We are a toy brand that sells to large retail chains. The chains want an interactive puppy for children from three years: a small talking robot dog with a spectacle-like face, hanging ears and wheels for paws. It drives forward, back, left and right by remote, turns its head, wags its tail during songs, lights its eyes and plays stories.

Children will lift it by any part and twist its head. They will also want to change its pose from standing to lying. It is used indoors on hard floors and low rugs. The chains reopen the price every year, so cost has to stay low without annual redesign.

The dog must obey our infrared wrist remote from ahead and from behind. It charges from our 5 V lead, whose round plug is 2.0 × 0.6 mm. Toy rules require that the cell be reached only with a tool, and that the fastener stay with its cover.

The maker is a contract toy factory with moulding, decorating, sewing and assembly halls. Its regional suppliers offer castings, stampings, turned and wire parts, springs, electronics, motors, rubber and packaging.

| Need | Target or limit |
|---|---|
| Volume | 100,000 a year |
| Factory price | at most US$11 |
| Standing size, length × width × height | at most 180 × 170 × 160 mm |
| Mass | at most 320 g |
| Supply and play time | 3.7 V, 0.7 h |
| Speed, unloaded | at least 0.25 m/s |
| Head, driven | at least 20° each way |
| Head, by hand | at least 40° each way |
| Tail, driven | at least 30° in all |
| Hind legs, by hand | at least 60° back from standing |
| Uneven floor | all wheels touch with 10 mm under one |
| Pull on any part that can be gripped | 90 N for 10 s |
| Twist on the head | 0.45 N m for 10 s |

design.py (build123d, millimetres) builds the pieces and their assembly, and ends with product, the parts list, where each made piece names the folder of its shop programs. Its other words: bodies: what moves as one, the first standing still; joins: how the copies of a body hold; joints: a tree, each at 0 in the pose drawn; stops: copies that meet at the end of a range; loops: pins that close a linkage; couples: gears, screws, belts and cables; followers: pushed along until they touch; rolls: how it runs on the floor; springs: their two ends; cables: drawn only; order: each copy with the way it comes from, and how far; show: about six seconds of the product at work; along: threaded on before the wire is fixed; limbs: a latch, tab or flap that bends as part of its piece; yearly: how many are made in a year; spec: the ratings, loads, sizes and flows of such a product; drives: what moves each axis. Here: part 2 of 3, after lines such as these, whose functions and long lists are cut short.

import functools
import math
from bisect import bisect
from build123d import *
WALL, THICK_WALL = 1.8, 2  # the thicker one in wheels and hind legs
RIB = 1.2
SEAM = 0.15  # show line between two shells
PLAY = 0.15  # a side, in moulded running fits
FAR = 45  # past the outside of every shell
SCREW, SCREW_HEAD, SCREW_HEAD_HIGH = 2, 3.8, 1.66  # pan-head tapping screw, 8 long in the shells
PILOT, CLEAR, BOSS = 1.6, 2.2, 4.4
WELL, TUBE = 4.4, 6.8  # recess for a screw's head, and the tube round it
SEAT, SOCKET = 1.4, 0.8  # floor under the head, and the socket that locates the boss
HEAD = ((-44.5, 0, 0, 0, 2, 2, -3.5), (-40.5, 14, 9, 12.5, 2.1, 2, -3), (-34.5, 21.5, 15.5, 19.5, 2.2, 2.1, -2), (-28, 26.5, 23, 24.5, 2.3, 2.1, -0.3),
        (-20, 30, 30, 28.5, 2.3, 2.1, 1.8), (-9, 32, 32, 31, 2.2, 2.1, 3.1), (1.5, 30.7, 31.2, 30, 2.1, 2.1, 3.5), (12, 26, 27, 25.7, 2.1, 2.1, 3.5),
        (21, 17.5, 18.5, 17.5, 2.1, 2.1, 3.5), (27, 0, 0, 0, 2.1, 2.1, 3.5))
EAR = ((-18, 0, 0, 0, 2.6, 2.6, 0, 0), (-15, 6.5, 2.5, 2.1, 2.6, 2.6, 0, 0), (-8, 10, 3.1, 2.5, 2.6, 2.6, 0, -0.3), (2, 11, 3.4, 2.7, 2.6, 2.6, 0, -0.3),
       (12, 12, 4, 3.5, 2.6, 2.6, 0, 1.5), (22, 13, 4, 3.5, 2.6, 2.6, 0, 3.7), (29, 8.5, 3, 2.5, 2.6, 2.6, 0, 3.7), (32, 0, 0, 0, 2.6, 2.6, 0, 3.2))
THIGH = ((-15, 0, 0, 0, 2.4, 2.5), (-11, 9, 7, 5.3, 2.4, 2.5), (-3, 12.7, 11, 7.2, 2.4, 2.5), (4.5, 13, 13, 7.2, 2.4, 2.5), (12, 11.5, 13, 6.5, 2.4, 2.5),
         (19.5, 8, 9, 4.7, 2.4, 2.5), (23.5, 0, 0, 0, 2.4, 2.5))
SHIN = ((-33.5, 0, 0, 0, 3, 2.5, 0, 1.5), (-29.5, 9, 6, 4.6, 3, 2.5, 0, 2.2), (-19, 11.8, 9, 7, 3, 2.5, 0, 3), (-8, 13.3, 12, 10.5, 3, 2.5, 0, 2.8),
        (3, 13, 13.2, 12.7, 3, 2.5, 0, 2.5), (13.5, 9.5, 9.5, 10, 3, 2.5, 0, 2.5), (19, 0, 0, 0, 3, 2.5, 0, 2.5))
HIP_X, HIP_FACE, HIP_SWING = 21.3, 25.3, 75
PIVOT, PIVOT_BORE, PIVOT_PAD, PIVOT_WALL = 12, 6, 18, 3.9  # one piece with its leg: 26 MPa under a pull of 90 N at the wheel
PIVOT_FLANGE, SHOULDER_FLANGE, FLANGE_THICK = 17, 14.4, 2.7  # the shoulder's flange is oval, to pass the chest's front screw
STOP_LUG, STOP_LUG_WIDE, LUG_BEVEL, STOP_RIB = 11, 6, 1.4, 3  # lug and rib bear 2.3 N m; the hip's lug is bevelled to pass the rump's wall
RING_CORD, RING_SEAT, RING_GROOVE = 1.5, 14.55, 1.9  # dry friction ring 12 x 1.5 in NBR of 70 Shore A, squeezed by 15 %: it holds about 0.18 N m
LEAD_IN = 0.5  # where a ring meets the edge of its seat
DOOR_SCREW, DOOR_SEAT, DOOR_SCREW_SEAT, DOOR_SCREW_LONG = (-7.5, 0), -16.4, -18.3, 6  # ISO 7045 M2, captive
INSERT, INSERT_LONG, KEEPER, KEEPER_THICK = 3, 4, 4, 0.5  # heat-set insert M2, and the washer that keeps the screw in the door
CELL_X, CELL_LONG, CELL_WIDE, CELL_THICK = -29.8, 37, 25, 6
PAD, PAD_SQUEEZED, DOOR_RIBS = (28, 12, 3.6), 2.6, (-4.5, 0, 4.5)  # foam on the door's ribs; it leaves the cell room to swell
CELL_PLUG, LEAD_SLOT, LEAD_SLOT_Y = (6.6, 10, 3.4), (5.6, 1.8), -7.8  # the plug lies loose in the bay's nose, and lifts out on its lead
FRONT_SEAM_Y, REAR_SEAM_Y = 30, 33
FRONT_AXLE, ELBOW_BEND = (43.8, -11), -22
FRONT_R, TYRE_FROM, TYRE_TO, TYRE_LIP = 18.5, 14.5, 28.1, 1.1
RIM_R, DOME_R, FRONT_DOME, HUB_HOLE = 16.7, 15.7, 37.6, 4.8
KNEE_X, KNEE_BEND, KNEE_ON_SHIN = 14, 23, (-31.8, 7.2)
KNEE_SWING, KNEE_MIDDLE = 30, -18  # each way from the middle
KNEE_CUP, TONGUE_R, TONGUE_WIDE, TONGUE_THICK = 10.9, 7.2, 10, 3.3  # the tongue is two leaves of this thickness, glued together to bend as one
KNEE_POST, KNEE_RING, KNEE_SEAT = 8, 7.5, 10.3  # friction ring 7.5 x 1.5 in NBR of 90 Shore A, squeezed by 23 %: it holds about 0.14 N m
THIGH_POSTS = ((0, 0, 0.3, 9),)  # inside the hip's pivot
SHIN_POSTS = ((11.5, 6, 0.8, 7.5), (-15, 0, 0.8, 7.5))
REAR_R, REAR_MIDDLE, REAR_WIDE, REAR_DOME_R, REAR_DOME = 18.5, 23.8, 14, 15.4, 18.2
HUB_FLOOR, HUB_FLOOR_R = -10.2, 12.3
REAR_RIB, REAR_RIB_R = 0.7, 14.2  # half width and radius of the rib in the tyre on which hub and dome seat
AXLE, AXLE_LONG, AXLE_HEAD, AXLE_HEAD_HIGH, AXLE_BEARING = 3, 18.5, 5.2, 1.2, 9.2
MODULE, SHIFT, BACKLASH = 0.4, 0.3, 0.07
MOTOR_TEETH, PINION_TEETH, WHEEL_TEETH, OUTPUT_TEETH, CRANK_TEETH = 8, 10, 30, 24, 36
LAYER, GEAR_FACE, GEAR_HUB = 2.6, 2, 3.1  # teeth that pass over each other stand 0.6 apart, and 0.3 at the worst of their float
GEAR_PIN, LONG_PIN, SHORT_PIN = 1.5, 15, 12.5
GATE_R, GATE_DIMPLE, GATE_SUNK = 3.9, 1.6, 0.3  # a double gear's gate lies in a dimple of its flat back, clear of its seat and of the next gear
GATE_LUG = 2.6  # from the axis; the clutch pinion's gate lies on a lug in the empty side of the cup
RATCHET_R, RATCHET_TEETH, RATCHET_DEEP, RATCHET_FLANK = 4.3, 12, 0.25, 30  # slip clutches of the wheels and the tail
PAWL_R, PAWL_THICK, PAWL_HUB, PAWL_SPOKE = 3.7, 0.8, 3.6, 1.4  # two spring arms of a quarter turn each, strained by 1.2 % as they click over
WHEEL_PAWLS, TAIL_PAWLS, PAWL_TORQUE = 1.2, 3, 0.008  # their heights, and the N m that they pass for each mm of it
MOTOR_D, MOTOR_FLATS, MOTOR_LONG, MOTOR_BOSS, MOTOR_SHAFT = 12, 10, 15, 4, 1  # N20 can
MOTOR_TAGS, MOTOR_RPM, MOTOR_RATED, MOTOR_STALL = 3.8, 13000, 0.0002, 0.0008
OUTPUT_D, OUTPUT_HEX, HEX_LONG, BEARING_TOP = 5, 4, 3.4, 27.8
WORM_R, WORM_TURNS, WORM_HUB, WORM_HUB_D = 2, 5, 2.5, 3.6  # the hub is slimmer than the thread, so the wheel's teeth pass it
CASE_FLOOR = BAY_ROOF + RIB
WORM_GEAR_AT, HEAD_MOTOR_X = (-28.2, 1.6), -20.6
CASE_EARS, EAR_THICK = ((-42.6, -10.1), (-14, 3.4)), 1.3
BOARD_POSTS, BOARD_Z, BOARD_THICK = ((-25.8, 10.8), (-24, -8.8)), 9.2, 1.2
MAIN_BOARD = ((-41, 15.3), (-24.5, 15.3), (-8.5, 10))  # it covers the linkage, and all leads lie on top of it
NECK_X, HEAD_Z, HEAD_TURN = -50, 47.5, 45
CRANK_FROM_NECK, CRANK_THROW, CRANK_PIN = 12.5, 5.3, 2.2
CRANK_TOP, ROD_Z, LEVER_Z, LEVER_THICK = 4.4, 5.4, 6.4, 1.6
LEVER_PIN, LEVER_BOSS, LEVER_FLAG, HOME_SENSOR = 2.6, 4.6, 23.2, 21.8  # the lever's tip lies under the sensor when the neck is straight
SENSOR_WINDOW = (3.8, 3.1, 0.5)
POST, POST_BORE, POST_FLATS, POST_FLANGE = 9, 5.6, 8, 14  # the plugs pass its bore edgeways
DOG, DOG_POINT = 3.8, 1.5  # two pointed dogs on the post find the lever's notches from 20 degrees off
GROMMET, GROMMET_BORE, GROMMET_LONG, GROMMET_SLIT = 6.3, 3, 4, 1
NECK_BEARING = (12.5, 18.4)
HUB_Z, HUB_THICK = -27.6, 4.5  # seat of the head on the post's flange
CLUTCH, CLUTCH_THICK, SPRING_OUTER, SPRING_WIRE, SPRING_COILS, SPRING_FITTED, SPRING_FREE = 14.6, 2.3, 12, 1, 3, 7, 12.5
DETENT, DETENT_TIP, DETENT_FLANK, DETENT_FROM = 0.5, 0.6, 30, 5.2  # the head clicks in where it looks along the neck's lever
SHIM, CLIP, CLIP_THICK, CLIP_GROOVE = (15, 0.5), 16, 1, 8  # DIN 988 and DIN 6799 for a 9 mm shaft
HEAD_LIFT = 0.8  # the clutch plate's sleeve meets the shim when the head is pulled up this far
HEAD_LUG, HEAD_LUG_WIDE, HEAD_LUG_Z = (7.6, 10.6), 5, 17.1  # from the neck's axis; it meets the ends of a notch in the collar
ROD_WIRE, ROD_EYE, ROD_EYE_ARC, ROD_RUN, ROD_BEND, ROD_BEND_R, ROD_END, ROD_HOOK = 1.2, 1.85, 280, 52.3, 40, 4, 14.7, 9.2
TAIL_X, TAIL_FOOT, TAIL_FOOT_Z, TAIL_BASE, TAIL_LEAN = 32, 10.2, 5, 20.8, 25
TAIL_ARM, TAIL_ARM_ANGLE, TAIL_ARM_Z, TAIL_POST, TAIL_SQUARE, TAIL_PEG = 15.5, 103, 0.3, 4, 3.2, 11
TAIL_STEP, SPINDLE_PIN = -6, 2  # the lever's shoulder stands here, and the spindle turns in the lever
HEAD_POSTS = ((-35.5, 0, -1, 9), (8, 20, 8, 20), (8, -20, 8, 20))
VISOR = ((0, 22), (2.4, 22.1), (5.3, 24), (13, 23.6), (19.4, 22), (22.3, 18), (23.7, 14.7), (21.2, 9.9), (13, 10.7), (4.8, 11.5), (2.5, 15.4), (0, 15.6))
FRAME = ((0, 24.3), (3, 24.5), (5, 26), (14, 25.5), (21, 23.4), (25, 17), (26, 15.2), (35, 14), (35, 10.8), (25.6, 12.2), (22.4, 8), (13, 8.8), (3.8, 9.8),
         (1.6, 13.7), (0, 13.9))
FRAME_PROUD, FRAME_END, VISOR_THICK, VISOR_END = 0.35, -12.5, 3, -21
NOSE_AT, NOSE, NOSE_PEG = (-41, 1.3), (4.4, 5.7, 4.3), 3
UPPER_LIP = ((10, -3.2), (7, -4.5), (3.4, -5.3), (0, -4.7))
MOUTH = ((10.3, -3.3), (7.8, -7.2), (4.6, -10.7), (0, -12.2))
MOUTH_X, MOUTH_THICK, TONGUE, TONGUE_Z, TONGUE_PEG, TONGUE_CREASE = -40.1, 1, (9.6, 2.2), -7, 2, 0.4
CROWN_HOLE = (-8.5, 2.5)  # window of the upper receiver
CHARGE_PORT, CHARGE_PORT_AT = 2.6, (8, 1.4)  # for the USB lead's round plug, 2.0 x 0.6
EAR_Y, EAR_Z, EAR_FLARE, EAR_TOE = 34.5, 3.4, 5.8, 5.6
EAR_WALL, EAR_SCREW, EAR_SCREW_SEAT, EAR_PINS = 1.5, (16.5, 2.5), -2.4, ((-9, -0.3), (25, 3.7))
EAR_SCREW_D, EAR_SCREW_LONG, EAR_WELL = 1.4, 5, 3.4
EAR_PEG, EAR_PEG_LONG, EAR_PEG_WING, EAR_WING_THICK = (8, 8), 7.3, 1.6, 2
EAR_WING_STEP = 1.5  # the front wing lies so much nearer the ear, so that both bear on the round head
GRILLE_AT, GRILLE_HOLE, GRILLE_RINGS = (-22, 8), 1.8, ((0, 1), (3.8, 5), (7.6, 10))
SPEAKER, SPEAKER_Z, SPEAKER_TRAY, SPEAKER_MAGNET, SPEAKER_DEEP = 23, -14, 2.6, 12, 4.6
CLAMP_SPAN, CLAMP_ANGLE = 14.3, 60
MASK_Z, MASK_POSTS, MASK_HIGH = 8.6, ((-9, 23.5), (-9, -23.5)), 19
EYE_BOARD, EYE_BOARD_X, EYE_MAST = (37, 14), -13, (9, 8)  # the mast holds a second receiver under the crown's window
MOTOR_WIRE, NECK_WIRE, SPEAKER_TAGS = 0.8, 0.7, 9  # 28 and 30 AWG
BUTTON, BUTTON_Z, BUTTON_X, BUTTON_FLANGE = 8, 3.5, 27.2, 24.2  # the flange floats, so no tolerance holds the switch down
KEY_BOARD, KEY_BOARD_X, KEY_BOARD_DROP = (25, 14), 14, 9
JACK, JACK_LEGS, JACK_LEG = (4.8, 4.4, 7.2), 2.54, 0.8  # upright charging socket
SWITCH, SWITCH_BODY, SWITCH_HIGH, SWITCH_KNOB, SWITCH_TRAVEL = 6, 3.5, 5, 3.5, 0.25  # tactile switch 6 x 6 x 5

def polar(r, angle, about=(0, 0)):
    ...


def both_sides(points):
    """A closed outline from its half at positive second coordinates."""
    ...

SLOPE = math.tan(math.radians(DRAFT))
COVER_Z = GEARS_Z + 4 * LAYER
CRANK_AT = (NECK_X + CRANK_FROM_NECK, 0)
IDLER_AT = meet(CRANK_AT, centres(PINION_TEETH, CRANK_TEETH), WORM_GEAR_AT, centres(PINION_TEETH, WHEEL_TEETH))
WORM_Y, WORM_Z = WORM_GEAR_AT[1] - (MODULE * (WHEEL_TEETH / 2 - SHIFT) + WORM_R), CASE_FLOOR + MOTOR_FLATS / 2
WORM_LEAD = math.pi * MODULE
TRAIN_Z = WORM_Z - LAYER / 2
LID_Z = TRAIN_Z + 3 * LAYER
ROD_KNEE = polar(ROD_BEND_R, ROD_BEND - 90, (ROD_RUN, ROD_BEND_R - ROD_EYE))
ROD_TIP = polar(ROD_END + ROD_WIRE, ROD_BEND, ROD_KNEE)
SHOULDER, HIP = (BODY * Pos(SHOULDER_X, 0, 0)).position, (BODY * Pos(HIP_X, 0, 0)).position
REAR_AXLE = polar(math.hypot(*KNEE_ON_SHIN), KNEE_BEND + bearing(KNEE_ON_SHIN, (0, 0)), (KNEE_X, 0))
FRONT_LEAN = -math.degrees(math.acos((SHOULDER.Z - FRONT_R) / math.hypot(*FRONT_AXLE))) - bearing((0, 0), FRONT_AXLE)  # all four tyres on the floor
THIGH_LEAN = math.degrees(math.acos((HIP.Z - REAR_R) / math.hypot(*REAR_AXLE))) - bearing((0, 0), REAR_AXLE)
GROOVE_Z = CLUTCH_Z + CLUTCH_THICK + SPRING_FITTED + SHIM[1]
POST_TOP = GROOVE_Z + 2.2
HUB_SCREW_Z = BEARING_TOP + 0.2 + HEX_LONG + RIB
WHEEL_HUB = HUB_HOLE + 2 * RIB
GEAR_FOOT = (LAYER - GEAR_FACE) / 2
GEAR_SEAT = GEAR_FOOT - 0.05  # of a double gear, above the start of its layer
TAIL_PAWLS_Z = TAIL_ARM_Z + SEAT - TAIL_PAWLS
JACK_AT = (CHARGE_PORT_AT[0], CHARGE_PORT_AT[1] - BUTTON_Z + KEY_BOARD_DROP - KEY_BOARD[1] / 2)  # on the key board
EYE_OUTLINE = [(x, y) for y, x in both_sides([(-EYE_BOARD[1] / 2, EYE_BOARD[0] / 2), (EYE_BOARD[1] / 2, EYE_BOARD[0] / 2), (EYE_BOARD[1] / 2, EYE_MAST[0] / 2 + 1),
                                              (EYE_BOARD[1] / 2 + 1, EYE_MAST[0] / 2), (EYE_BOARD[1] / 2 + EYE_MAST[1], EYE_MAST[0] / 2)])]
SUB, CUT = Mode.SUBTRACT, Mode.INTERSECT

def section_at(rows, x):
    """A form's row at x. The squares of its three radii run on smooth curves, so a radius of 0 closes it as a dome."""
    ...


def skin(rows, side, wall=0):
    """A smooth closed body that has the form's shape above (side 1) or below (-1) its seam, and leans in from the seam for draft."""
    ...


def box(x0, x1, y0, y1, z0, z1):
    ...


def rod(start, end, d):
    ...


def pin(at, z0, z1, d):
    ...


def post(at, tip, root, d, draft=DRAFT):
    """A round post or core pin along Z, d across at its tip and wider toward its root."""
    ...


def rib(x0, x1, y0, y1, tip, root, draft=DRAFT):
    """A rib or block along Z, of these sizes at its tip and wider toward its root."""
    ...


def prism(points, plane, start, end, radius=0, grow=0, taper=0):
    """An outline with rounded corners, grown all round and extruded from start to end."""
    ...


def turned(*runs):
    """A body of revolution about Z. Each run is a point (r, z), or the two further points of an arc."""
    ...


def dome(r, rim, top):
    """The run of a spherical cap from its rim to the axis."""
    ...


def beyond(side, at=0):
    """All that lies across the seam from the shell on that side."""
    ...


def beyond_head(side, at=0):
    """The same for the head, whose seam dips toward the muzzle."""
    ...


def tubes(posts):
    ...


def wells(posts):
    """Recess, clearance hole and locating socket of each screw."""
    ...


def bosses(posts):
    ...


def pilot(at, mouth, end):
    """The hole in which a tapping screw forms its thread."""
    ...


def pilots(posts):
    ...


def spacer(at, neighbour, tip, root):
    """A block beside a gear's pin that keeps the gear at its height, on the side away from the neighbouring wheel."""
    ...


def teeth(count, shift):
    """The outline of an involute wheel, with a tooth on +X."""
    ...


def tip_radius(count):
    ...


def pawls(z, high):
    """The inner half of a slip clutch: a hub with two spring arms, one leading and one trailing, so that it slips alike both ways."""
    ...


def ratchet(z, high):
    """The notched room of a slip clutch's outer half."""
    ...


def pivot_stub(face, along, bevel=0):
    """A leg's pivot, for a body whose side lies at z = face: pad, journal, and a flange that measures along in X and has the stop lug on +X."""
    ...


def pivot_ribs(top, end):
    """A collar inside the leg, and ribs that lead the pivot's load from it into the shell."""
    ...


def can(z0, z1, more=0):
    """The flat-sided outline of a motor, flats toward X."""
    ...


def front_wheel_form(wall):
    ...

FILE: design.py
def make_front_wheel():
    hub = BEARING_TOP + 0.2
    with BuildPart() as room:
        add(front_wheel_form(THICK_WALL))
        add(post((0, 0), hub, FAR, WHEEL_HUB), mode=SUB)
    with BuildPart() as wheel:
        add(front_wheel_form(0))
        add(room.part, mode=SUB)
        with BuildSketch(Plane.XY.offset(hub)):
            RegularPolygon(OUTPUT_HEX / 2 + 0.04, 6, major_radius=False)
        extrude(amount=HEX_LONG, mode=SUB)
        add([post((0, 0), HUB_SCREW_Z, FAR, HUB_HOLE - 0.1), pin((0, 0), hub, FAR, CLEAR)], mode=SUB)
        fillet(wheel.edges().filter_by(GeomType.CIRCLE).sort_by(Axis.Z)[-1], 0.6)  # mouth of the screw's hole
    return wheel.part


def make_front_tyre():
    with BuildPart() as tyre:
        add(turned((DOME_R + 0.05, TYRE_FROM), (FRONT_R - 0.3, TYRE_FROM), ((FRONT_R, (TYRE_FROM + TYRE_TO) / 2), (FRONT_R - 0.3, TYRE_TO)), (DOME_R + 0.05, TYRE_TO)))
        fillet([e for e in tyre.edges().filter_by(GeomType.CIRCLE) if abs(e.radius - FRONT_R + 0.3) < 0.01], 0.9)
        add(pin((0, 0), TYRE_FROM + TYRE_LIP, TYRE_TO - TYRE_LIP, 2 * RIM_R * 0.98), mode=SUB)  # stretched over the rim
    return tyre.part


def knee_slot(more=0):
    """The window in the thigh's end in which the shin's tongue swings; its ends are the stops."""
    edge = [polar(TONGUE_WIDE / 2 + more, KNEE_SWING + 90, polar(r, KNEE_SWING, (KNEE_X, 0))) for r in (5, 25)]
    gap = TONGUE_THICK + PLAY + more
    return prism(both_sides(edge), Plane.XY, -gap, gap) + pin((KNEE_X, 0), -gap, gap, 2 * (TONGUE_R + PLAY + more))


def make_inner_thigh():
    face, knee, gap, top = HIP_FACE - REAR_SEAM_Y, (KNEE_X, 0), TONGUE_THICK + PLAY, THIGH_POSTS[0][2]
    with BuildPart() as knee_post:
        add(post(knee, gap, -gap - 1, KNEE_POST - 0.1))
        chamfer(knee_post.faces().sort_by(Axis.Z)[-1].edges(), 1.6 * LEAD_IN)  # opens the ring
    with BuildPart() as room:
        add([skin(THIGH, -1, THICK_WALL), beyond(-1), knee_slot()])
        add([*pivot_ribs(top, KNEE_X - TONGUE_R - 0.5), post(knee, -gap, -FAR, KNEE_POST + 1.6), knee_post.part], mode=SUB)
    with BuildPart() as shell:
        add(skin(THIGH, -1))
        add(pivot_stub(face, PIVOT_FLANGE, LUG_BEVEL))
        add(room.part, mode=SUB)
        add([*wells(THIGH_POSTS), post((0, 0), top - SOCKET - SEAT, -FAR, PIVOT_BORE)], mode=SUB)
        add([post(knee, gap - SOCKET - SEAT, -FAR, WELL + 0.4), pin(knee, -2, gap, CLEAR), pin(knee, gap - SOCKET, 5, BOSS + 0.1)], mode=SUB)
    return shell.part


def make_outer_thigh():
    knee, gap = (KNEE_X, 0), TONGUE_THICK + PLAY
    with BuildPart() as room:
        add([skin(THIGH, 1, THICK_WALL), beyond(1, SEAM), knee_slot()])
        add([*bosses(THIGH_POSTS), post(knee, gap - SOCKET, FAR, BOSS)], mode=SUB)
        add([rib(KNEE_X - 5.5, KNEE_X + 5.5, -RIB / 2, RIB / 2, gap, FAR), rib(KNEE_X - RIB / 2, KNEE_X + RIB / 2, -5.5, 5.5, gap, FAR)], mode=SUB)  # bear on the tongue
    with BuildPart() as shell:
        add(skin(THIGH, 1))
        add(room.part, mode=SUB)
        add([*pilots(THIGH_POSTS), pilot(knee, 0, 10)], mode=SUB)
    return shell.part


ON_KNEE = Pos(*KNEE_ON_SHIN) * Rot(0, 0, KNEE_MIDDLE)


def knee_cup(side, wall=0):
    """The room that the thigh's end needs in the shin's top."""
    wires = []
    for z in (-1, 14):
        r = KNEE_CUP + wall + 3 * SLOPE * z
        a, b = (Vector(*polar(r, way * 45), side * z) for way in (-1, 1))
        wires.append(Wire([Edge.make_three_point_arc(a, (r, 0, side * z), b), *Wire.make_polygon([b, b + Vector(-25, 25), a + Vector(-25, -25), a], close=False).edges()]))
    return ON_KNEE * Solid.make_loft(wires, ruled=True)


def knee_tongue(side):
    with BuildPart() as tongue:
        with BuildSketch():
            Circle(TONGUE_R)
            Rectangle(KNEE_CUP + 1, TONGUE_WIDE, align=(Align.MIN, Align.CENTER))
            Circle(KNEE_POST / 2 + PLAY, mode=SUB)
        extrude(amount=side * TONGUE_THICK)
        add(turned((0, 0), (KNEE_SEAT / 2 + LEAD_IN / 2, 0), (KNEE_SEAT / 2, side * LEAD_IN), (KNEE_SEAT / 2, side * RING_GROOVE / 2), (0, side * RING_GROOVE / 2)), mode=SUB)
    return ON_KNEE * tongue.part


def tongue_ribs(side):
    """They carry the tongue's edges on into the shin."""
    return [ON_KNEE * rib(KNEE_CUP, KNEE_CUP + 13, way * (TONGUE_WIDE / 2 - RIB), way * TONGUE_WIDE / 2, side, side * FAR, 0.6) for way in (-1, 1)]


@functools.cache
def make_left_inner_shin():
    with BuildPart() as room:
        add(skin(SHIN, -1, THICK_WALL))
        add(knee_cup(-1, WALL), mode=SUB)
        add(beyond(-1))
        add([*tubes(SHIN_POSTS), *tongue_ribs(-1)], mode=SUB)
    with BuildPart() as shell:
        add(skin(SHIN, -1))
        add(room.part, mode=SUB)
        add([knee_cup(-1), *wells(SHIN_POSTS)], mode=SUB)
        add(knee_tongue(-1))
    return shell.part


@functools.cache
def make_left_outer_shin():
    top = REAR_MIDDLE + HUB_FLOOR - PLAY
    with BuildPart() as room:
        add(skin(SHIN, 1, THICK_WALL))
        add(knee_cup(1, WALL), mode=SUB)
        add(beyond(1))  # no show line here, as the seam is glued
        add([*bosses(SHIN_POSTS), *tongue_ribs(1), post((0, 0), top - AXLE_BEARING + 2 * PLAY, FAR, AXLE + 2.8)], mode=SUB)
    with BuildPart() as shell:
        add(skin(SHIN, 1))
        add(room.part, mode=SUB)
        add([knee_cup(1), *pilots(SHIN_POSTS)], mode=SUB)
        add([knee_tongue(1), pin((0, 0), top - 1.7, top, AXLE + 2.4)])
        add(pin((0, 0), 0, FAR, AXLE + 2 * PLAY), mode=SUB)
    return shell.part


def make_right_inner_shin():
    return mirror(make_left_inner_shin(), about=Plane.XZ)


def make_right_outer_shin():
    return mirror(make_left_outer_shin(), about=Plane.XZ)


def rear_wheel_form(wall):
    edge, r = REAR_WIDE / 2 - (wall and TYRE_LIP), REAR_DOME_R - wall
    return turned((0, REAR_RIB - wall), (r + 0.06, REAR_RIB - wall), (r - 0.05, edge), dome(r - 0.05, edge, REAR_DOME - wall))


def make_rear_wheel():
    with BuildPart() as wheel:
        add(rear_wheel_form(0))
        add(rear_wheel_form(THICK_WALL), mode=SUB)
    return wheel.part


def rear_hub_form(wall):
    edge, r = -REAR_WIDE / 2 + TYRE_LIP, REAR_DOME_R + 0.1 - wall
    if wall:
        return turned((0, HUB_FLOOR + wall), (HUB_FLOOR_R - wall / 2, HUB_FLOOR + wall), (r - 0.2, edge - 0.3), (r - 0.1, 0), (0, 0))
    return turned((0, HUB_FLOOR), (HUB_FLOOR_R, HUB_FLOOR), ((r - 1, HUB_FLOOR + 1.8), (r, edge)), (r - 0.09, -REAR_RIB), (0, -REAR_RIB))


def make_rear_hub():
    with BuildPart() as hub:
        add(rear_hub_form(0))
        add(rear_hub_form(WALL), mode=SUB)
        add(post((0, 0), HUB_FLOOR + AXLE_LONG - AXLE_BEARING, HUB_FLOOR + 1, AXLE + 3))
        add(pin((0, 0), -FAR, FAR, AXLE - 0.04), mode=SUB)
        chamfer(hub.faces().sort_by(Axis.Z)[0].inner_wires()[0].edges(), 0.3)
    return hub.part


def make_rear_tyre():
    """Hard and smooth: it has to skid sideways when the front wheels steer."""
    half, bore = REAR_WIDE / 2, REAR_DOME_R + 0.16
    inside = [(bore + 0.1, half), (bore, REAR_RIB), (REAR_RIB_R, REAR_RIB)]
    with BuildPart() as tyre:
        add(turned((REAR_R - 1.6, -half), ((REAR_R, 0), (REAR_R - 1.6, half)), *both_sides(inside)))
        fillet([e for e in tyre.edges().filter_by(GeomType.CIRCLE) if abs(e.radius - REAR_R + 1.6) < 0.01], 0.8)
    return tyre.part


def make_rear_axle():
    with BuildPart() as axle:
        add([pin((0, 0), -AXLE_HEAD_HIGH, 0, AXLE_HEAD), pin((0, 0), 0, AXLE_LONG, AXLE)])
        chamfer(axle.faces().sort_by(Axis.Z)[-1].edges(), 0.3)
        fillet(axle.faces().sort_by(Axis.Z)[0].edges(), 0.4)
    return axle.part


# ---- Gears, the head's drive and the neck, all
def make_motor_pinion():
    """It is pressed on flush with the shaft's end."""
    with BuildPart() as pinion:
        extrude(teeth(MOTOR_TEETH, SHIFT), amount=GEAR_FACE, dir=(0, 0, 1))
        add(pin((0, 0), -1, LAYER, MOTOR_SHAFT - 0.03), mode=SUB)
    return pinion.part


def make_double_gear():
    with BuildPart() as gear:
        add(pin((0, 0), GEAR_FOOT, 2 * LAYER - 0.1, GEAR_HUB))
        extrude(Pos(0, 0, GEAR_FOOT) * teeth(WHEEL_TEETH, -SHIFT), amount=GEAR_FACE, dir=(0, 0, 1))
        extrude(Pos(0, 0, GEAR_FOOT + GEAR_FACE) * teeth(PINION_TEETH, SHIFT), amount=LAYER - 0.2, dir=(0, 0, 1))
        add([pin((0, 0), -1, 3 * LAYER, GEAR_PIN + 0.1), pin((GATE_R, 0), 0, GEAR_FOOT + GATE_SUNK, GATE_DIMPLE)], mode=SUB)
    return gear.part


def make_clutch_wheel():
    """With the clutch pinion it is a wheel's third gear, which clicks over at 10 mN m: about 21 at the wheel, whose teeth bear 70."""
    with BuildPart() as wheel:
        add(pin((0, 0), 0, GEAR_FOOT, GEAR_HUB))
        extrude(Pos(0, 0, GEAR_FOOT) * teeth(WHEEL_TEETH, -SHIFT), amount=GEAR_FACE, dir=(0, 0, 1))
        add([ratchet(GEAR_FOOT + GEAR_FACE - WHEEL_PAWLS, LAYER), pin((0, 0), -1, LAYER, GEAR_PIN + 0.1)], mode=SUB)
    return wheel.part


def make_clutch_pinion():
    top = GEAR_FOOT + GEAR_FACE
    with BuildPart() as pinion:
        add([pawls(top - WHEEL_PAWLS, WHEEL_PAWLS), pin((0, 0), top, 2 * LAYER - 0.1, GEAR_HUB)])
        add(box(-PAWL_SPOKE / 2, PAWL_SPOKE / 2, 0, GATE_LUG, top - WHEEL_PAWLS, top))
        extrude(Pos(0, 0, top) * teeth(PINION_TEETH, SHIFT), amount=LAYER, dir=(0, 0, 1))
        add(pin((0, 0), -1, 3 * LAYER, GEAR_PIN + 0.1), mode=SUB)
    return pinion.part


def make_output_gear():
    shoulder = BEARING_TOP + 0.2
    with BuildPart() as gear:
        extrude(Pos(0, 0, COVER_Z - 0.15) * teeth(OUTPUT_TEETH, -SHIFT), amount=GEAR_FACE, dir=(0, 0, -1))
        add(pin((0, 0), COVER_Z - 1, shoulder, OUTPUT_D))
        with BuildSketch(Plane.XY.offset(shoulder)):
            RegularPolygon(OUTPUT_HEX / 2 + 0.03, 6, major_radius=False)
        extrude(amount=HEX_LONG, taper=0.7)
        chamfer(gear.faces().sort_by(Axis.Z)[-1].edges(), 0.3)
        add([pin((0, 0), 0, FAR, PILOT), post((0, 0), shoulder - 2.5, 0, 2.4)], mode=SUB)
    return gear.part


def make_worm():
    """One start, right hand; its thread is thin enough for the straight teeth of the double gear."""
    root, tip = WORM_R - 1.25 * MODULE, WORM_R + MODULE
    flank, crest = 360 * (tip - root) * math.tan(math.radians(20)) / WORM_LEAD, 360 * 0.2 / WORM_LEAD
    flanks = [[Vector(polar(tip - (tip - root) * k / 8, way * (crest / 2 + flank * k / 8))) for k in range(9)] for way in (-1, 1)]
    section = Face(Wire([Edge.make_three_point_arc(flanks[0][0], (tip, 0), flanks[1][0]), Edge.make_spline(flanks[1]),
                         Edge.make_three_point_arc(flanks[1][-1], (-root, 0), flanks[0][-1]), Edge.make_spline(flanks[0])]))
    half_turn, start = Solid.extrude_linear_with_rotation(section, (0, 0, 0), (0, 0, WORM_LEAD / 2), 180), -WORM_TURNS * WORM_LEAD / 2
    with BuildPart() as worm:
        add([Pos(0, 0, start + k * WORM_LEAD / 2) * Rot(0, 0, 180 * k) * half_turn for k in range(2 * WORM_TURNS)])
        add(pin((0, 0), start - WORM_HUB, start, WORM_HUB_D))
        add(pin((0, 0), -FAR, FAR, MOTOR_SHAFT - 0.03), mode=SUB)
    return worm.part


def make_crank_gear():
    low, disc = LID_Z - LAYER + GEAR_FOOT, MODULE * (CRANK_TEETH / 2 - SHIFT - 1.25) - 0.1
    with BuildPart() as crank:
        extrude(Pos(0, 0, low) * teeth(CRANK_TEETH, -SHIFT), amount=GEAR_FACE, dir=(0, 0, 1))
        add(pin((0, 0), low + 1, CRANK_TOP, 2 * disc))
        add(post((0, 0), CRANK_TOP - SEAT, low - 1, 2 * (disc - SEAT)), mode=SUB)
        add([post((0, 0), TRAIN_Z, CRANK_TOP - 1, 3.6), pin((CRANK_THROW, 0), CRANK_TOP - 1, LEVER_Z + LEVER_THICK + 0.3, CRANK_PIN)])
        chamfer(crank.faces().sort_by(Axis.Z)[-1].edges(), 0.3)
        add(pin((0, 0), -FAR, FAR, GEAR_PIN + 0.1), mode=SUB)
    return crank.part


def case_form(end, wall):
    """The head gearbox from its joint at the worm's height to end: the room of the gears, or with wall the outside."""
    more = wall + 0.3
    with BuildPart() as form:
        add([post(at, end, WORM_Z, 2 * (tip_radius(count) + more)) for at, count in ((CRANK_AT, CRANK_TEETH), (IDLER_AT, WHEEL_TEETH), (WORM_GEAR_AT, WHEEL_TEETH))])
        add(rib(CRANK_AT[0] - wall, HEAD_MOTOR_X - RIB + wall, WORM_Y - WORM_R - MODULE - more, WORM_GEAR_AT[1], end, WORM_Z))
        if wall:
            add(rib(HEAD_MOTOR_X - wall - 0.1, HEAD_MOTOR_X + MOTOR_LONG + wall, WORM_Y - MOTOR_D / 2 - wall, WORM_Y + MOTOR_D / 2 + wall, end, WORM_Z))
    return form.part


def motor_bay(side, more=0):
    """Half of the motor's cradle, with the notches for its boss, its tags and its leads."""
    back, edge = HEAD_MOTOR_X + MOTOR_LONG, MOTOR_TAGS + 1 + more
    return [rib(HEAD_MOTOR_X, back, WORM_Y - MOTOR_D / 2, WORM_Y + MOTOR_D / 2, WORM_Z + side * MOTOR_FLATS / 2, WORM_Z - side),
            rod((HEAD_MOTOR_X - 2, WORM_Y, WORM_Z), (HEAD_MOTOR_X + 1, WORM_Y, WORM_Z), MOTOR_BOSS + 0.1),
            box(back - 0.3, back + 2, WORM_Y - edge, WORM_Y + edge, WORM_Z - 2.3 - more, LID_Z - 0.5 + more),
            box(back - 0.3, back + 2, WORM_Y - edge, WORM_Y + 1 + more, WORM_Z, FAR)]


def case_ears(z0, z1):
    return [pin(at, z0, z1, TUBE + 0.2) for at in CASE_EARS]


def make_gear_case():
    axles = ((WORM_GEAR_AT, TRAIN_Z + GEAR_FOOT), (CRANK_AT, TRAIN_Z), (IDLER_AT, TRAIN_Z - 0.1))
    with BuildPart() as case:
        add(case_form(CASE_FLOOR, RIB))
        add(case_ears(WORM_Z - EAR_THICK, WORM_Z))
        add([case_form(CASE_FLOOR + RIB, 0), *motor_bay(-1)], mode=SUB)
        add([*(pin(at, CASE_FLOOR + 1, z - 0.05, 3.6) for at, z in axles), spacer(IDLER_AT, WORM_GEAR_AT, TRAIN_Z + LAYER + GEAR_SEAT, CASE_FLOOR + 1)])
        add([pin(at, -FAR, FAR, GEAR_PIN - 0.02) for at, z in axles], mode=SUB)
        add([post(at, WORM_Z + 0.1, -FAR, BOSS + 0.15) for at in CASE_EARS], mode=SUB)  # the chest's bosses pass, and locate it
    return case.part


def make_gear_case_lid():
    neck, back = (NECK_X, 0), HEAD_MOTOR_X + MOTOR_LONG
    with BuildPart() as lid:
        add(case_form(LID_Z + RIB, RIB))
        add([*case_ears(WORM_Z, WORM_Z + EAR_THICK), *(post(at, BOARD_Z, WORM_Z, BOSS) for at in BOARD_POSTS)])
        add([post(neck, LEVER_Z, WORM_Z, LEVER_BOSS), rib(NECK_X, CRANK_AT[0], -1.5, 1.5, LID_Z + 1, WORM_Z)])  # the neck lever's pivot
        add(pin(neck, LEVER_Z, LEVER_Z + LEVER_THICK - 0.1, LEVER_PIN))
        add(rib(back - 5, back + 1, WORM_Y + RIB, WORM_Y + RIB + 1, BOARD_Z, LID_Z))  # keeps the motor's leads from the tail rod, and props the board
        add([case_form(LID_Z, 0), *motor_bay(1), post(neck, LEVER_Z - SEAT, -FAR, SCREW)], mode=SUB)
        add(post(WORM_GEAR_AT, LID_Z - LAYER + 0.05, LID_Z + 1, 3.6))
        add(pin(CRANK_AT, 0, FAR, MODULE * (CRANK_TEETH - 2 * SHIFT - 2.5) + 0.3), mode=SUB)
        add([*(pin(at, -FAR, FAR, GEAR_PIN + 0.05) for at in (WORM_GEAR_AT, IDLER_AT)), *(pin(at, -FAR, FAR, CLEAR) for at in CASE_EARS)], mode=SUB)
        add([pilot(at, FAR, LID_Z + 0.7) for at in BOARD_POSTS], mode=SUB)
    return lid.part


def flatted(z0, z1, more=0):
    """The neck post's keyed section."""
    return pin((0, 0), z0, z1, POST + more) & box(-FAR, FAR, -(POST_FLATS + more) / 2, (POST_FLATS + more) / 2, z0, z1)


def make_neck_post():
    """The head's wires come down its bore, and leave to the front between the two dogs."""
    seat, groove, lever = HEAD_Z + HUB_Z, NECK_BEARING[0] - CLIP_THICK - 0.15, LEVER_Z + LEVER_THICK + PLAY
    foot, half = groove - 0.9, DOG / 2
    dog = [(x, z) for z, x in both_sides([(foot, half + 0.5), (lever, half + 0.5), (lever, half), (LEVER_Z, half), (LEVER_Z - DOG_POINT, half - DOG_POINT)])]
    with BuildPart() as dogs:
        add(prism(dog, Plane.XZ, -POST, POST))
        add(pin((0, 0), 0, foot, POST), mode=CUT)
    with BuildPart() as neck:
        add([flatted(seat, POST_TOP), pin((0, 0), foot, seat + HUB_THICK - 0.3, POST), pin((0, 0), NECK_BEARING[1], seat, POST_FLANGE), dogs.part])
        chamfer(neck.faces().sort_by(Axis.Z)[-1].edges(), 0.3)
        for z in (groove, GROOVE_Z - 0.1):  # grooves for the clips
            add(pin((0, 0), z, z + CLIP_THICK + 0.1, POST + 1) - pin((0, 0), z, z + 2, CLIP_GROOVE), mode=SUB)
        add([post((0, 0), seat, end, POST_BORE, 0.6) for end in (0, FAR)], mode=SUB)
    return neck.part


def make_neck_lever():
    """It is laid on its pivot and on the crank pin while the chest is open."""
    with BuildPart() as lever:
        with BuildSketch(Plane.XY.offset(LEVER_Z)):
            Circle(POST / 2 + 1)
            Polygon(*both_sides([(0, 4.5), (CRANK_FROM_NECK - 2, CRANK_PIN / 2 + 1.5)])[::-1], align=None)
            Rectangle(DOG + 0.2, 2 * POST, mode=SUB)
            Circle(POST_BORE / 2)
            Circle(LEVER_PIN / 2 + 0.1, mode=SUB)
            with Locations((CRANK_FROM_NECK, 0)):
                Rectangle(LEVER_FLAG - CRANK_FROM_NECK, CRANK_PIN, align=(Align.MIN, Align.CENTER))
                SlotCenterToCenter(2 * CRANK_THROW + 0.2, CRANK_PIN + 3)
                SlotCenterToCenter(2 * CRANK_THROW + 0.2, CRANK_PIN + 0.2, mode=SUB)
        extrude(amount=LEVER_THICK)
    return lever.part


def detent(z, start, end):
    """The ridge of the head's detent, or its notch: along X, with its tip at z."""
    root = DETENT_TIP / 2 + 2 * DETENT / math.tan(math.radians(DETENT_FLANK))
    return prism([(-DETENT_TIP / 2, z), (DETENT_TIP / 2, z), (root, z + 2 * DETENT), (-root, z + 2 * DETENT)], Plane.YZ, start, end)


def make_clutch_plate():
    """Its two ridges slip on the head's hub at 40 mN m, and leave their notches at about 90."""
    with BuildPart() as plate:
        add(post((0, 0), CLUTCH_THICK + SPRING_FITTED - HEAD_LIFT, DETENT, CLUTCH))
        add([detent(0, way * DETENT_FROM, way * (CLUTCH / 2 - 0.2)) for way in (-1, 1)])
        add(post((0, 0), CLUTCH_THICK, FAR, SPRING_OUTER + 0.4), mode=SUB)  # the sleeve guides the spring
        add(flatted(-1, 5, 0.2), mode=SUB)
    return plate.part


def make_clutch_spring():
    with BuildPart() as spring:
        with BuildSketch():
            Circle(SPRING_OUTER / 2)
            Circle(SPRING_OUTER / 2 - SPRING_WIRE, mode=SUB)
        extrude(amount=SPRING_FITTED)
    return spring.part


def make_grommet():
    """It grips the head's wires where they leave the post; they are laid in through its slit."""
    with BuildPart() as grommet:
        add([pin((0, 0), -GROMMET_LONG, 0, GROMMET), pin((0, 0), 0, RIB, POST_FLATS)])
        chamfer(grommet.faces().sort_by(Axis.Z)[0].edges(), 0.4)
        add([pin((0, 0), -FAR, FAR, GROMMET_BORE), box(-POST, 0, -GROMMET_SLIT / 2, GROMMET_SLIT / 2, -FAR, FAR)], mode=SUB)
    return grommet.part


def make_tail_rod():
    """An eye for the crank pin, a straight run through the waist, a bend behind it, and a hook for the tail lever."""
    way = Vector(polar(1, ROD_BEND))
    with BuildPart() as link:
        with BuildLine() as path:
            eye = CenterArc((0, 0), ROD_EYE, 270 - ROD_EYE_ARC, ROD_EYE_ARC)
            run = Line(eye @ 1, (ROD_RUN, -ROD_EYE))
            knee = TangentArc(run @ 1, ROD_KNEE, tangent=(1, 0))
            end = Line(knee @ 1, knee @ 1 + way * ROD_END)
            hook = TangentArc(end @ 1, (*ROD_TIP, -ROD_WIRE), tangent=way)
            Line(hook @ 1, (*ROD_TIP, -ROD_WIRE - ROD_HOOK))
        with BuildSketch(Plane(eye @ 0, z_dir=eye % 0)):
            Circle(ROD_WIRE / 2)
        sweep(path=path.wire())
    return link.part

def make_tail_lever():
    """Its notched cup drives the spindle, and clicks over at 24 mN m: 1.6 N and 85 MPa in the rod."""
    end, floor, cup = polar(TAIL_ARM, TAIL_ARM_ANGLE), TAIL_PAWLS_Z - 0.1, 2 * (RATCHET_R + RATCHET_DEEP + 1)
    with BuildPart() as lever:
        with BuildSketch(Plane.XY.offset(TAIL_ARM_Z)):
            SlotCenterPoint(polar(TAIL_ARM / 2, TAIL_ARM_ANGLE), end, TAIL_POST)
        extrude(amount=SEAT)
        add([post((0, 0), floor - RIB, TAIL_ARM_Z + SEAT, cup), post((0, 0), TAIL_STEP, floor, TAIL_POST + 0.4), pin((0, 0), TAIL_STEP - 3, TAIL_STEP, TAIL_POST - 0.85)])
        add([ratchet(floor, 2 * TAIL_PAWLS), pin((0, 0), floor - 3, 0, SPINDLE_PIN + 0.2), pin(end, -1, FAR, ROD_WIRE + 0.45)], mode=SUB)
    return lever.part


def make_tail_spindle():
    top = TAIL_PAWLS_Z + TAIL_PAWLS
    with BuildPart() as spindle:
        add([pawls(TAIL_PAWLS_Z, TAIL_PAWLS), pin((0, 0), TAIL_PAWLS_Z - 2.8, TAIL_PAWLS_Z, SPINDLE_PIN), post((0, 0), TAIL_FOOT_Z, top, TAIL_POST + 0.6)])
        add(rib(*[way * TAIL_SQUARE / 2 for way in (-1, 1, -1, 1)], TAIL_FOOT_Z + TAIL_PEG, TAIL_FOOT_Z - 0.1))
        chamfer(spindle.faces().sort_by(Axis.Z)[-1].edges(), 0.5)
        chamfer(spindle.faces().sort_by(Axis.Z)[0].edges(), 0.3)
    return spindle.part


# ---- Head
def face_cut(half, radius, grow=0, back=-15):
    """An outline seen from the front, given by its half, from ahead of the muzzle to back."""
    return prism([*half[1:-1], *((-y, z) for y, z in half[-2:0:-1])], Plane.YZ, -FAR - 5, back, radius=radius, grow=grow)


def mouth_cut(points, crease):
    """Mouth or upper lip: a curve from corner to corner, closed above the seam."""
    left, right = ([Vector(-FAR - 5, way * y, z) for y, z in points] for way in (-1, 1))
    curves = [Edge.make_spline(left), Edge.make_spline(right)] if crease else [Edge.make_spline(left + right[-2::-1])]
    top = Wire.make_polygon([left[0], left[0] + Vector(0, 0, 4), right[0] + Vector(0, 0, 4), right[0]], close=False)
    return Solid.extrude(Face(Wire([*curves, *top.edges()])), (FAR + 5 + MOUTH_X + 1, 0, 0))


def ear_place(side):
    """An ear's frame on the head: x down, z outward."""
    return Pos(0, side * EAR_Y, EAR_Z) * Rot(0, 0, -side * EAR_TOE) * Rot(side * EAR_FLARE, 0, 0) * Plane((0, 0, 0), x_dir=(0, 0, -1), z_dir=(0, side, 0)).location


def head_notches(more=0, out=2):
    """Openings on the seam for the ears' pegs and the button."""
    long, wide = (size / 2 + 0.07 + more for size in EAR_PEG)
    return [*(ear_place(side) * box(-long, long, -wide, wide, -EAR_PEG_LONG - 1, out) for side in (-1, 1)),
            rod((BUTTON_FLANGE - 1, 0, BUTTON_Z), (BUTTON_X + out, 0, BUTTON_Z), BUTTON + 2 * (PLAY + more))]


def clamp_posts():
    return [polar(CLAMP_SPAN, CLAMP_ANGLE + turn, GRILLE_AT) for turn in (0, 180)]


def crown_countersink(more=0):
    """It widens the upper receiver's view."""
    row = section_at(HEAD, CROWN_HOLE[0])
    crown = row[1] + row[5]
    return post((CROWN_HOLE[0], 0), crown - 0.8 + more, crown - WALL - 0.5, CROWN_HOLE[1] - 0.1 + 2 * more, 45)


def make_upper_head():
    with BuildPart() as frame:  # the spectacle frame stands a little proud
        add(skin(HEAD, 1, -FRAME_PROUD))
        add(face_cut(FRAME, 0.8, back=FRAME_END), mode=CUT)
    with BuildPart() as room:
        add(beyond_head(1, SEAM))
        add(mouth_cut(UPPER_LIP, True), mode=SUB)
        add(skin(HEAD, 1, WALL))
        add([*bosses(HEAD_POSTS), *(post(at, MASK_Z, FAR, BOSS) for at in MASK_POSTS)], mode=SUB)
        for x, top in ((EYE_BOARD_X - BOARD_THICK, MASK_Z + EYE_BOARD[1] + EYE_MAST[1]), (KEY_BOARD_X, BUTTON_Z - KEY_BOARD_DROP + KEY_BOARD[1])):  # ribs keep the boards in their slots
            add(rib(x - RIB, x + BOARD_THICK + 0.3, -0.5, 0.5, top + PLAY, FAR, 0.6), mode=SUB)
    with BuildPart() as head:
        add([skin(HEAD, 1), frame.part])
        add(room.part, mode=SUB)
        add([face_cut(VISOR, 1.5), rod((-FAR - 5, 0, NOSE_AT[1]), (MOUTH_X, 0, NOSE_AT[1]), NOSE_PEG + 0.05)], mode=SUB)
        add([*pilots(HEAD_POSTS), *(pilot(at, MASK_Z - 1, MASK_Z + 12) for at in MASK_POSTS), *head_notches()], mode=SUB)
        add([pin((CROWN_HOLE[0], 0), 20, FAR, CROWN_HOLE[1]), crown_countersink()], mode=SUB)
    return head.part


def board_slot(x, y, tip, root):
    """A channel that takes the edge of an upright board, whose face toward the muzzle lies at x and whose edge at y."""
    way = math.copysign(1, y)
    return rib(x - RIB, x + BOARD_THICK + RIB, y - way * RIB, y + way * RIB, tip, root)


def charge_port():
    return rod((KEY_BOARD_X + BOARD_THICK + JACK[2], *CHARGE_PORT_AT), (FAR, *CHARGE_PORT_AT), CHARGE_PORT)


def make_lower_head():
    floor, key_floor, key_top, key_half = HUB_Z + HUB_THICK, BUTTON_Z - KEY_BOARD_DROP, BUTTON_Z + 1.5, KEY_BOARD[0] / 2
    with BuildPart() as seat:  # ring for the speaker
        add(post(GRILLE_AT, SPEAKER_Z + 1.5, -FAR, SPEAKER + 2.6))
        add([post(GRILLE_AT, -FAR, SPEAKER_Z + 2, SPEAKER - 3.4), pin(GRILLE_AT, SPEAKER_Z, 0, SPEAKER + 0.2)], mode=SUB)
    with BuildPart() as room:
        add([skin(HEAD, -1, WALL), beyond_head(-1)])
        add([*tubes(HEAD_POSTS), seat.part, *(post(at, SPEAKER_Z + SPEAKER_TRAY, -FAR, BOSS) for at in clamp_posts())], mode=SUB)
        add(post((0, 0), floor, -FAR, CLUTCH + 0.4), mode=SUB)
        add([pin((0, 0), floor, 0, CLUTCH + 0.8), detent(floor - DETENT, -CLUTCH / 2, CLUTCH / 2)])
        for way in (-1, 1):  # slots for the key board, braced against a hard push on the button
            add(board_slot(KEY_BOARD_X, way * key_half, key_top, -FAR), mode=SUB)
            add(rib(KEY_BOARD_X - 7, KEY_BOARD_X - 0.5, way * (key_half - 0.9), way * (key_half + 0.1), key_top - 0.5, -FAR, 0.6), mode=SUB)
        add(rib(KEY_BOARD_X - 0.08, KEY_BOARD_X + BOARD_THICK + 0.08, -key_half - 0.1, key_half + 0.1, key_floor, key_top + 1, 0.6))
    with BuildPart() as head:
        add([skin(HEAD, -1), post((0, 0), HUB_Z - 0.5, floor - 1.5, POST_FLANGE + 0.2)])
        add(rib(-HEAD_LUG[0], -HEAD_LUG[1], -HEAD_LUG_WIDE / 2, HEAD_LUG_WIDE / 2, HEAD_LUG_Z - HEAD_Z, HUB_Z + 1))  # stop lug
        add(room.part, mode=SUB)
        add([*wells(HEAD_POSTS), *head_notches(), charge_port(), mouth_cut(MOUTH, False), pin((0, 0), -FAR, 0, POST + 0.2), pin((0, 0), -FAR, HUB_Z, POST_FLANGE + 1)], mode=SUB)
        add([pilot(at, SPEAKER_Z + SPEAKER_TRAY + 1, SPEAKER_Z + SPEAKER_TRAY - 5.4) for at in clamp_posts()], mode=SUB)
        add([pin(polar(r, 360 * k / count, GRILLE_AT), -FAR, SPEAKER_Z, GRILLE_HOLE) for r, count in GRILLE_RINGS for k in range(count)], mode=SUB)
    return head.part


def make_visor():
    with BuildPart() as flange:  # lies behind the window's edge
        add(skin(HEAD, 1, WALL + 0.05))
        add(face_cut(VISOR, 1.5, 1.2, VISOR_END), mode=CUT)
    with BuildPart() as visor:
        add(skin(HEAD, 1))
        add(face_cut(VISOR, 1.5, -0.1, VISOR_END), mode=CUT)
        add(flange.part)
        add(skin(HEAD, 1, VISOR_THICK), mode=SUB)
    return visor.part


def make_nose():
    with BuildPart() as nose:
        with Locations((NOSE_AT[0], 0, NOSE_AT[1])):
            add(scale(Solid.make_sphere(1), NOSE, mode=Mode.PRIVATE))
        add(skin(HEAD, 1), mode=SUB)
        add(rod((NOSE_AT[0] - 3.3, 0, NOSE_AT[1]), (MOUTH_X - 0.4, 0, NOSE_AT[1]), NOSE_PEG))
    return nose.part


def make_mouth():
    with BuildPart() as mouth:
        with BuildSketch(Plane.YZ.offset(MOUTH_X)):
            with Locations((0, MOUTH[0][1])):
                Ellipse(MOUTH[0][0] + 0.5, MOUTH[0][1] - MOUTH[-1][1] + 0.3)
            split(bisect_by=Plane.XZ.offset(0.8), keep=Keep.TOP)
            with Locations((0, TONGUE_Z)):
                Circle(TONGUE_PEG / 2 + 0.03, mode=SUB)
        extrude(amount=MOUTH_THICK)
    return mouth.part


def make_tongue():
    with BuildPart() as tongue:
        with BuildSketch(Plane.YZ.offset(MOUTH_X)):
            with Locations((0, TONGUE_Z)):
                Circle(TONGUE[0] / 2)
            with Locations((0, TONGUE_Z + TONGUE[0] / 4)):
                RectangleRounded(TONGUE[0], TONGUE[0] / 2 + 2, 2)
        extrude(amount=-TONGUE[1])
        fillet(tongue.faces().sort_by(Axis.X)[0].edges(), TONGUE[1] - 0.6)
        tip = MOUTH_X - TONGUE[1] - 2
        add(rod((tip + TONGUE_CREASE + 0.3, 0, 0), (tip - 0.1, 0, TONGUE_Z - 3), 4), mode=SUB)  # crease
        add(rod((MOUTH_X - 1, 0, TONGUE_Z), (MOUTH_X + MOUTH_THICK - 0.1, 0, TONGUE_Z), TONGUE_PEG))
    return tongue.part


def ear_windows(top):
    """The openings under the wings of an ear's peg."""
    long, wide = (size / 2 for size in EAR_PEG)
    return [rib(-long - 0.05, long + 0.05, way * wide, way * (wide + EAR_PEG_WING + 0.1), step - EAR_PEG_LONG, top, 0.7) for way, step in ((-1, EAR_WING_STEP), (1, 0))]


@functools.cache
def make_left_inner_ear():
    long, wide = EAR_PEG[0] / 2, EAR_PEG[1] / 2
    with BuildPart() as room:
        add([skin(EAR, -1, EAR_WALL), beyond(-1)])
        add([post(EAR_SCREW, EAR_SCREW_SEAT + 1, -FAR, EAR_WELL + 2), *(post(at, 0, -FAR, SCREW + 1) for at in EAR_PINS)], mode=SUB)
        add([rib(-6, 13, way * (wide - 1.7), way * (wide - 0.2), 1.5, -FAR) for way in (-1, 1)], mode=SUB)
        add(rib(long - 1, 13, -0.6, 0.6, 1.6, -FAR), mode=SUB)  # lead the peg's load along the ear
        add([pin(at, -1, 1.3, SCREW + 0.4) for at in EAR_PINS], mode=SUB)
    with BuildPart() as ear:
        add(skin(EAR, -1))
        add(rib(0.06 - long, long - 0.06, -wide - EAR_PEG_WING, wide + EAR_PEG_WING, -EAR_PEG_LONG - EAR_WING_THICK, -1.8, 0.7))  # peg; the windows leave its wings
        add(box(-long - RIB, long + RIB, 0.2 - wide, wide - 0.2, -2.8, -1.8))
        add([room.part, *ear_windows(0)], mode=SUB)
        add(rib(-long + 1.6, long - 1.6, -wide + 1.7, wide - 1.7, -EAR_PEG_LONG, 2), mode=SUB)
        add([post(EAR_SCREW, EAR_SCREW_SEAT, -FAR, EAR_WELL), pin(EAR_SCREW, -3, 1, EAR_SCREW_D + 0.2)], mode=SUB)
    return ear.part


@functools.cache
def make_left_outer_ear():
    with BuildPart() as room:
        add([skin(EAR, 1, EAR_WALL), beyond(1, 0.05)])
        add([post(EAR_SCREW, EAR_SCREW_SEAT + 1, FAR, EAR_WELL), *(post(at, 0, FAR, BOSS) for at in EAR_PINS)], mode=SUB)
    with BuildPart() as ear:
        add(skin(EAR, 1))
        add(room.part, mode=SUB)
        add([post(EAR_SCREW, EAR_SCREW_SEAT + EAR_SCREW_LONG + 0.5, -3, 0.75 * EAR_SCREW_D, 0.6), *(pin(at, -1, 1.6, SCREW + 0.5) for at in EAR_PINS)], mode=SUB)
    return ear.part


def make_right_inner_ear():
    return mirror(make_left_inner_ear(), about=Plane.XZ)


def make_right_outer_ear():
    return mirror(make_left_outer_ear(), about=Plane.XZ)


def make_speaker_clamp():
    with BuildPart() as clamp:
        with BuildSketch():
            Circle(SPEAKER_TAGS - 0.7)
            SlotCenterToCenter(2 * CLAMP_SPAN, BOSS + 1)
            Circle(SPEAKER_MAGNET / 2 + 0.2, mode=SUB)
            with Locations((-CLAMP_SPAN, 0), (CLAMP_SPAN, 0)):
                Circle(CLEAR / 2, mode=SUB)
        extrude(amount=SEAT)
    return clamp.part


def make_light_mask():
    """A tray behind the visor: it carries the eye board, and its walls part the two eyes from the receiver."""
    front, half = EYE_BOARD_X - BOARD_THICK, EYE_BOARD[0] / 2
    with BuildPart() as mask:
        with BuildSketch(Plane.XY.offset(MASK_Z)):
            Polygon(*both_sides([(EYE_BOARD_X + 2, half + 2), (front - 6, half + 2), (front - 11, 6)]), align=None)
            for x, y in MASK_POSTS:
                SlotCenterPoint((x - 2, y - math.copysign(2.5, y)), (x, y), BOSS + 1.4)
            with Locations(*MASK_POSTS):
                Circle(CLEAR / 2, mode=SUB)
        extrude(amount=-SEAT)
        for way in (-1, 1):
            add([board_slot(front, way * half, MASK_Z + 7, MASK_Z - 0.1), rib(front - 5, front - 0.5, way * half, way * (half + 1), MASK_HIGH, MASK_Z - 0.1)])
            add(rib(front - 9.5, front - 0.4, way * 4.6, way * 5.6, MASK_HIGH, MASK_Z - 0.1))
        add(rib(front - 0.08, EYE_BOARD_X + 0.08, -half - 0.1, half + 0.1, MASK_Z, FAR, 0.3), mode=SUB)
    return mask.part


def make_button():
    stem = KEY_BOARD_X + BOARD_THICK + SWITCH_HIGH
    with BuildPart() as button:
        add(turned((0, stem), (1.3, stem), (1.35, BUTTON_X - 1.6), (BUTTON / 2 - RIB, BUTTON_X - 1.6), (BUTTON / 2 - RIB + 0.05, BUTTON_FLANGE - SEAT),
                   (BUTTON / 2 + 1.2, BUTTON_FLANGE - SEAT), (BUTTON / 2 + 1.2, BUTTON_FLANGE), (BUTTON / 2, BUTTON_FLANGE), (BUTTON / 2 - 0.03, BUTTON_X - 0.5),
                   dome(BUTTON / 2 - 0.03, BUTTON_X - 0.5, BUTTON_X)))
    return button.part


# ---- Circuit boards, bare, all
def make_main_board():
    with BuildPart() as board:
        with BuildSketch():
            Polygon(*both_sides(MAIN_BOARD), align=None)
            with Locations(*BOARD_POSTS):
                Circle(CLEAR / 2, mode=SUB)
            with Locations((NECK_X + HOME_SENSOR, 0)):
                RectangleRounded(*SENSOR_WINDOW, mode=SUB)
        extrude(amount=BOARD_THICK)
    return board.part


def make_eye_board():
    with BuildPart() as board:
        with BuildSketch():
            Polygon(*EYE_OUTLINE, align=None)
        extrude(amount=BOARD_THICK)
    return board.part


def make_key_board():
    with BuildPart() as board:
        with BuildSketch():
            Rectangle(*KEY_BOARD)
            with Locations(JACK_AT), GridLocations(0, JACK_LEGS, 1, 2):
                Circle(JACK_LEG / 2 + 0.1, mode=SUB)
        extrude(amount=BOARD_THICK)
    return board.part


# ---- Bought parts, all
def make_screw(long, d=SCREW):
    k = d / SCREW
    r, high = k * SCREW_HEAD / 2, k * SCREW_HEAD_HIGH
    with BuildPart() as screw:
        add(turned((0, -long), (0.1 * d, -long), (d / 2, 0.8 * d - long), (d / 2, 0), (r, 0), (r, 0.9 * k), ((1.7 * k, 1.35 * k), (1.3 * k, high)), (0, high)))
        with Locations((0, 0, high)):
            Box(d, 0.45 * k, 0.9 * d, mode=SUB)
            Box(0.45 * k, d, 0.9 * d, mode=SUB)
    return screw.part


def make_door_screw():
    with BuildPart() as screw:
        add(turned((0, -DOOR_SCREW_LONG), (0.75, -DOOR_SCREW_LONG), (1, 0.25 - DOOR_SCREW_LONG), (1, 0), (2, 0), (2, 0.7), ((1.75, 1.25), (1.2, 1.6)), (0, 1.6)))
        with Locations((0, 0, 1.6)):
            Box(SCREW, 0.45, 1.8, mode=SUB)
            Box(0.45, SCREW, 1.8, mode=SUB)
    return screw.part


def make_door_insert():
    with BuildPart() as insert:
        add(pin((0, 0), -INSERT_LONG, 0, INSERT))
        add(pin((0, 0), -FAR, 1, SCREW), mode=SUB)
    return insert.part


def make_door_washer():
    """The screw's thread bites into its bore, which is drawn at the thread's size."""
    with BuildPart() as washer:
        add(pin((0, 0), 0, KEEPER_THICK, KEEPER))
        add(pin((0, 0), -1, 1, SCREW), mode=SUB)
    return washer.part


def make_gear_pin(long):
    with BuildPart() as dowel:
        add(pin((0, 0), 0, long, GEAR_PIN))
        chamfer(dowel.edges().filter_by(GeomType.CIRCLE), 0.15)
    return dowel.part


def make_motor():
    with BuildPart() as motor:
        add([can(-MOTOR_LONG, 0), pin((0, 0), -MOTOR_LONG - 0.7, 0.8, MOTOR_BOSS)])
        with Locations(*((0, way * MOTOR_TAGS, -MOTOR_LONG) for way in (-1, 1))):
            Box(1.4, 0.3, 2.4)
        add(pin((0, 0), 1 - MOTOR_LONG, 1, MOTOR_SHAFT + 0.06), mode=SUB)
    return motor.part


def make_motor_shaft(long):
    with BuildPart() as shaft:
        add(pin((0, 0), 1.05 - MOTOR_LONG, long, MOTOR_SHAFT))
    return shaft.part


def make_friction_ring(bore):
    with BuildPart() as ring:
        Torus((bore + RING_CORD) / 2, RING_CORD / 2)
    return ring.part


def make_shim():
    with BuildPart() as shim:
        add(pin((0, 0), 0, SHIM[1], SHIM[0]))
        add(pin((0, 0), -1, 1, POST + 0.05), mode=SUB)
    return shim.part


def make_e_clip():
    """Open toward +X."""
    with BuildPart() as clip:
        with BuildSketch():
            Circle(CLIP / 2)
            Circle(CLIP_GROOVE / 2, mode=SUB)
            Rectangle(CLIP, 0.9 * CLIP_GROOVE, align=(Align.MIN, Align.CENTER), mode=SUB)
        extrude(amount=CLIP_THICK)
    return clip.part


def make_cell():
    with BuildPart() as cell:
        with BuildSketch(Plane.YZ):
            RectangleRounded(CELL_WIDE, CELL_THICK, 1)
        extrude(amount=CELL_LONG / 2, both=True)
    return cell.part


def make_foam_pad():
    with BuildPart() as pad:
        Box(*PAD, align=(Align.CENTER, Align.CENTER, Align.MIN))
    return pad.part


def make_cell_plug():
    with BuildPart() as plug:
        Box(*CELL_PLUG, align=(Align.CENTER, Align.CENTER, Align.MAX))
    return plug.part


def make_charge_socket():
    with BuildPart() as socket:
        Box(*JACK, align=(Align.CENTER, Align.CENTER, Align.MIN))
        add(pin((0, 0), 1, FAR, CHARGE_PORT - 0.3), mode=SUB)
        add([pin((0, 0), 0.5, JACK[2] - 0.8, 0.6), *(pin((0, way * JACK_LEGS / 2), -BOARD_THICK - 0.8, 0.5, JACK_LEG) for way in (-1, 1))])
    return socket.part


def make_speaker():
    """It faces -Z."""
    r = SPEAKER / 2
    with BuildPart() as speaker:
        add(turned((0, 0.7), (3, 0.8), (4, 1.5), (r - 1.6, 0.6), (r - 1.6, 0), (r, 0), (r, 1.4), (r - 2.2, SPEAKER_TRAY), (SPEAKER_MAGNET / 2, SPEAKER_TRAY),
                   (SPEAKER_MAGNET / 2, SPEAKER_DEEP), (0, SPEAKER_DEEP)))
    return speaker.part


def make_switch():
    with BuildPart() as switch:
        add(box(-SWITCH / 2, SWITCH / 2, -SWITCH / 2, SWITCH / 2, 0, SWITCH_BODY))
        with Locations(*((u * (SWITCH / 2 + 0.7), v * 2.25, 0.15) for u in (-1, 1) for v in (-1, 1))):
            Box(1.6, 0.7, 0.3)
        add(pin((0, 0), SWITCH_BODY - 0.8 - SWITCH_TRAVEL, FAR, SWITCH_KNOB + 0.2), mode=SUB)
    return switch.part


def make_switch_knob():
    with BuildPart() as knob:
        add(pin((0, 0), SWITCH_BODY - 0.8, SWITCH_HIGH, SWITCH_KNOB))
        chamfer(knob.faces().sort_by(Axis.Z)[-1].edges(), 0.15)
    return knob.part


# ---- Places
LEFT, RIGHT = SIDES = (-1, 1)
DOWN = Rot(180, 0, 0)


def limb(side, pivot, seam, lean):
    return Plane((pivot.X, side * seam, pivot.Z), x_dir=(math.sin(math.radians(lean)), 0, -math.cos(math.radians(lean))), z_dir=(0, side, 0)).location


def handed(side, at=(0, 0), angle=0, z=0):
    """A place on a left limb, or its mirror image on a right one."""
    return Pos(at[0], -side * at[1], z) * Rot(0, 0, -side * angle)


def upright(at, z=0, angle=0):
    return Pos(*at, z) * Rot(0, 0, angle)


ARM = {s: limb(s, SHOULDER, FRONT_SEAM_Y, FRONT_LEAN) for s in SIDES}
PAW = {s: ARM[s] * handed(s, FRONT_AXLE, ELBOW_BEND) for s in SIDES}
HAUNCH = {s: limb(s, HIP, REAR_SEAM_Y, THIGH_LEAN) for s in SIDES}
HOCK = {s: HAUNCH[s] * handed(s, REAR_AXLE, KNEE_BEND) for s in SIDES}
REAR_HUB = {s: HOCK[s] * Pos(0, 0, REAR_MIDDLE) for s in SIDES}
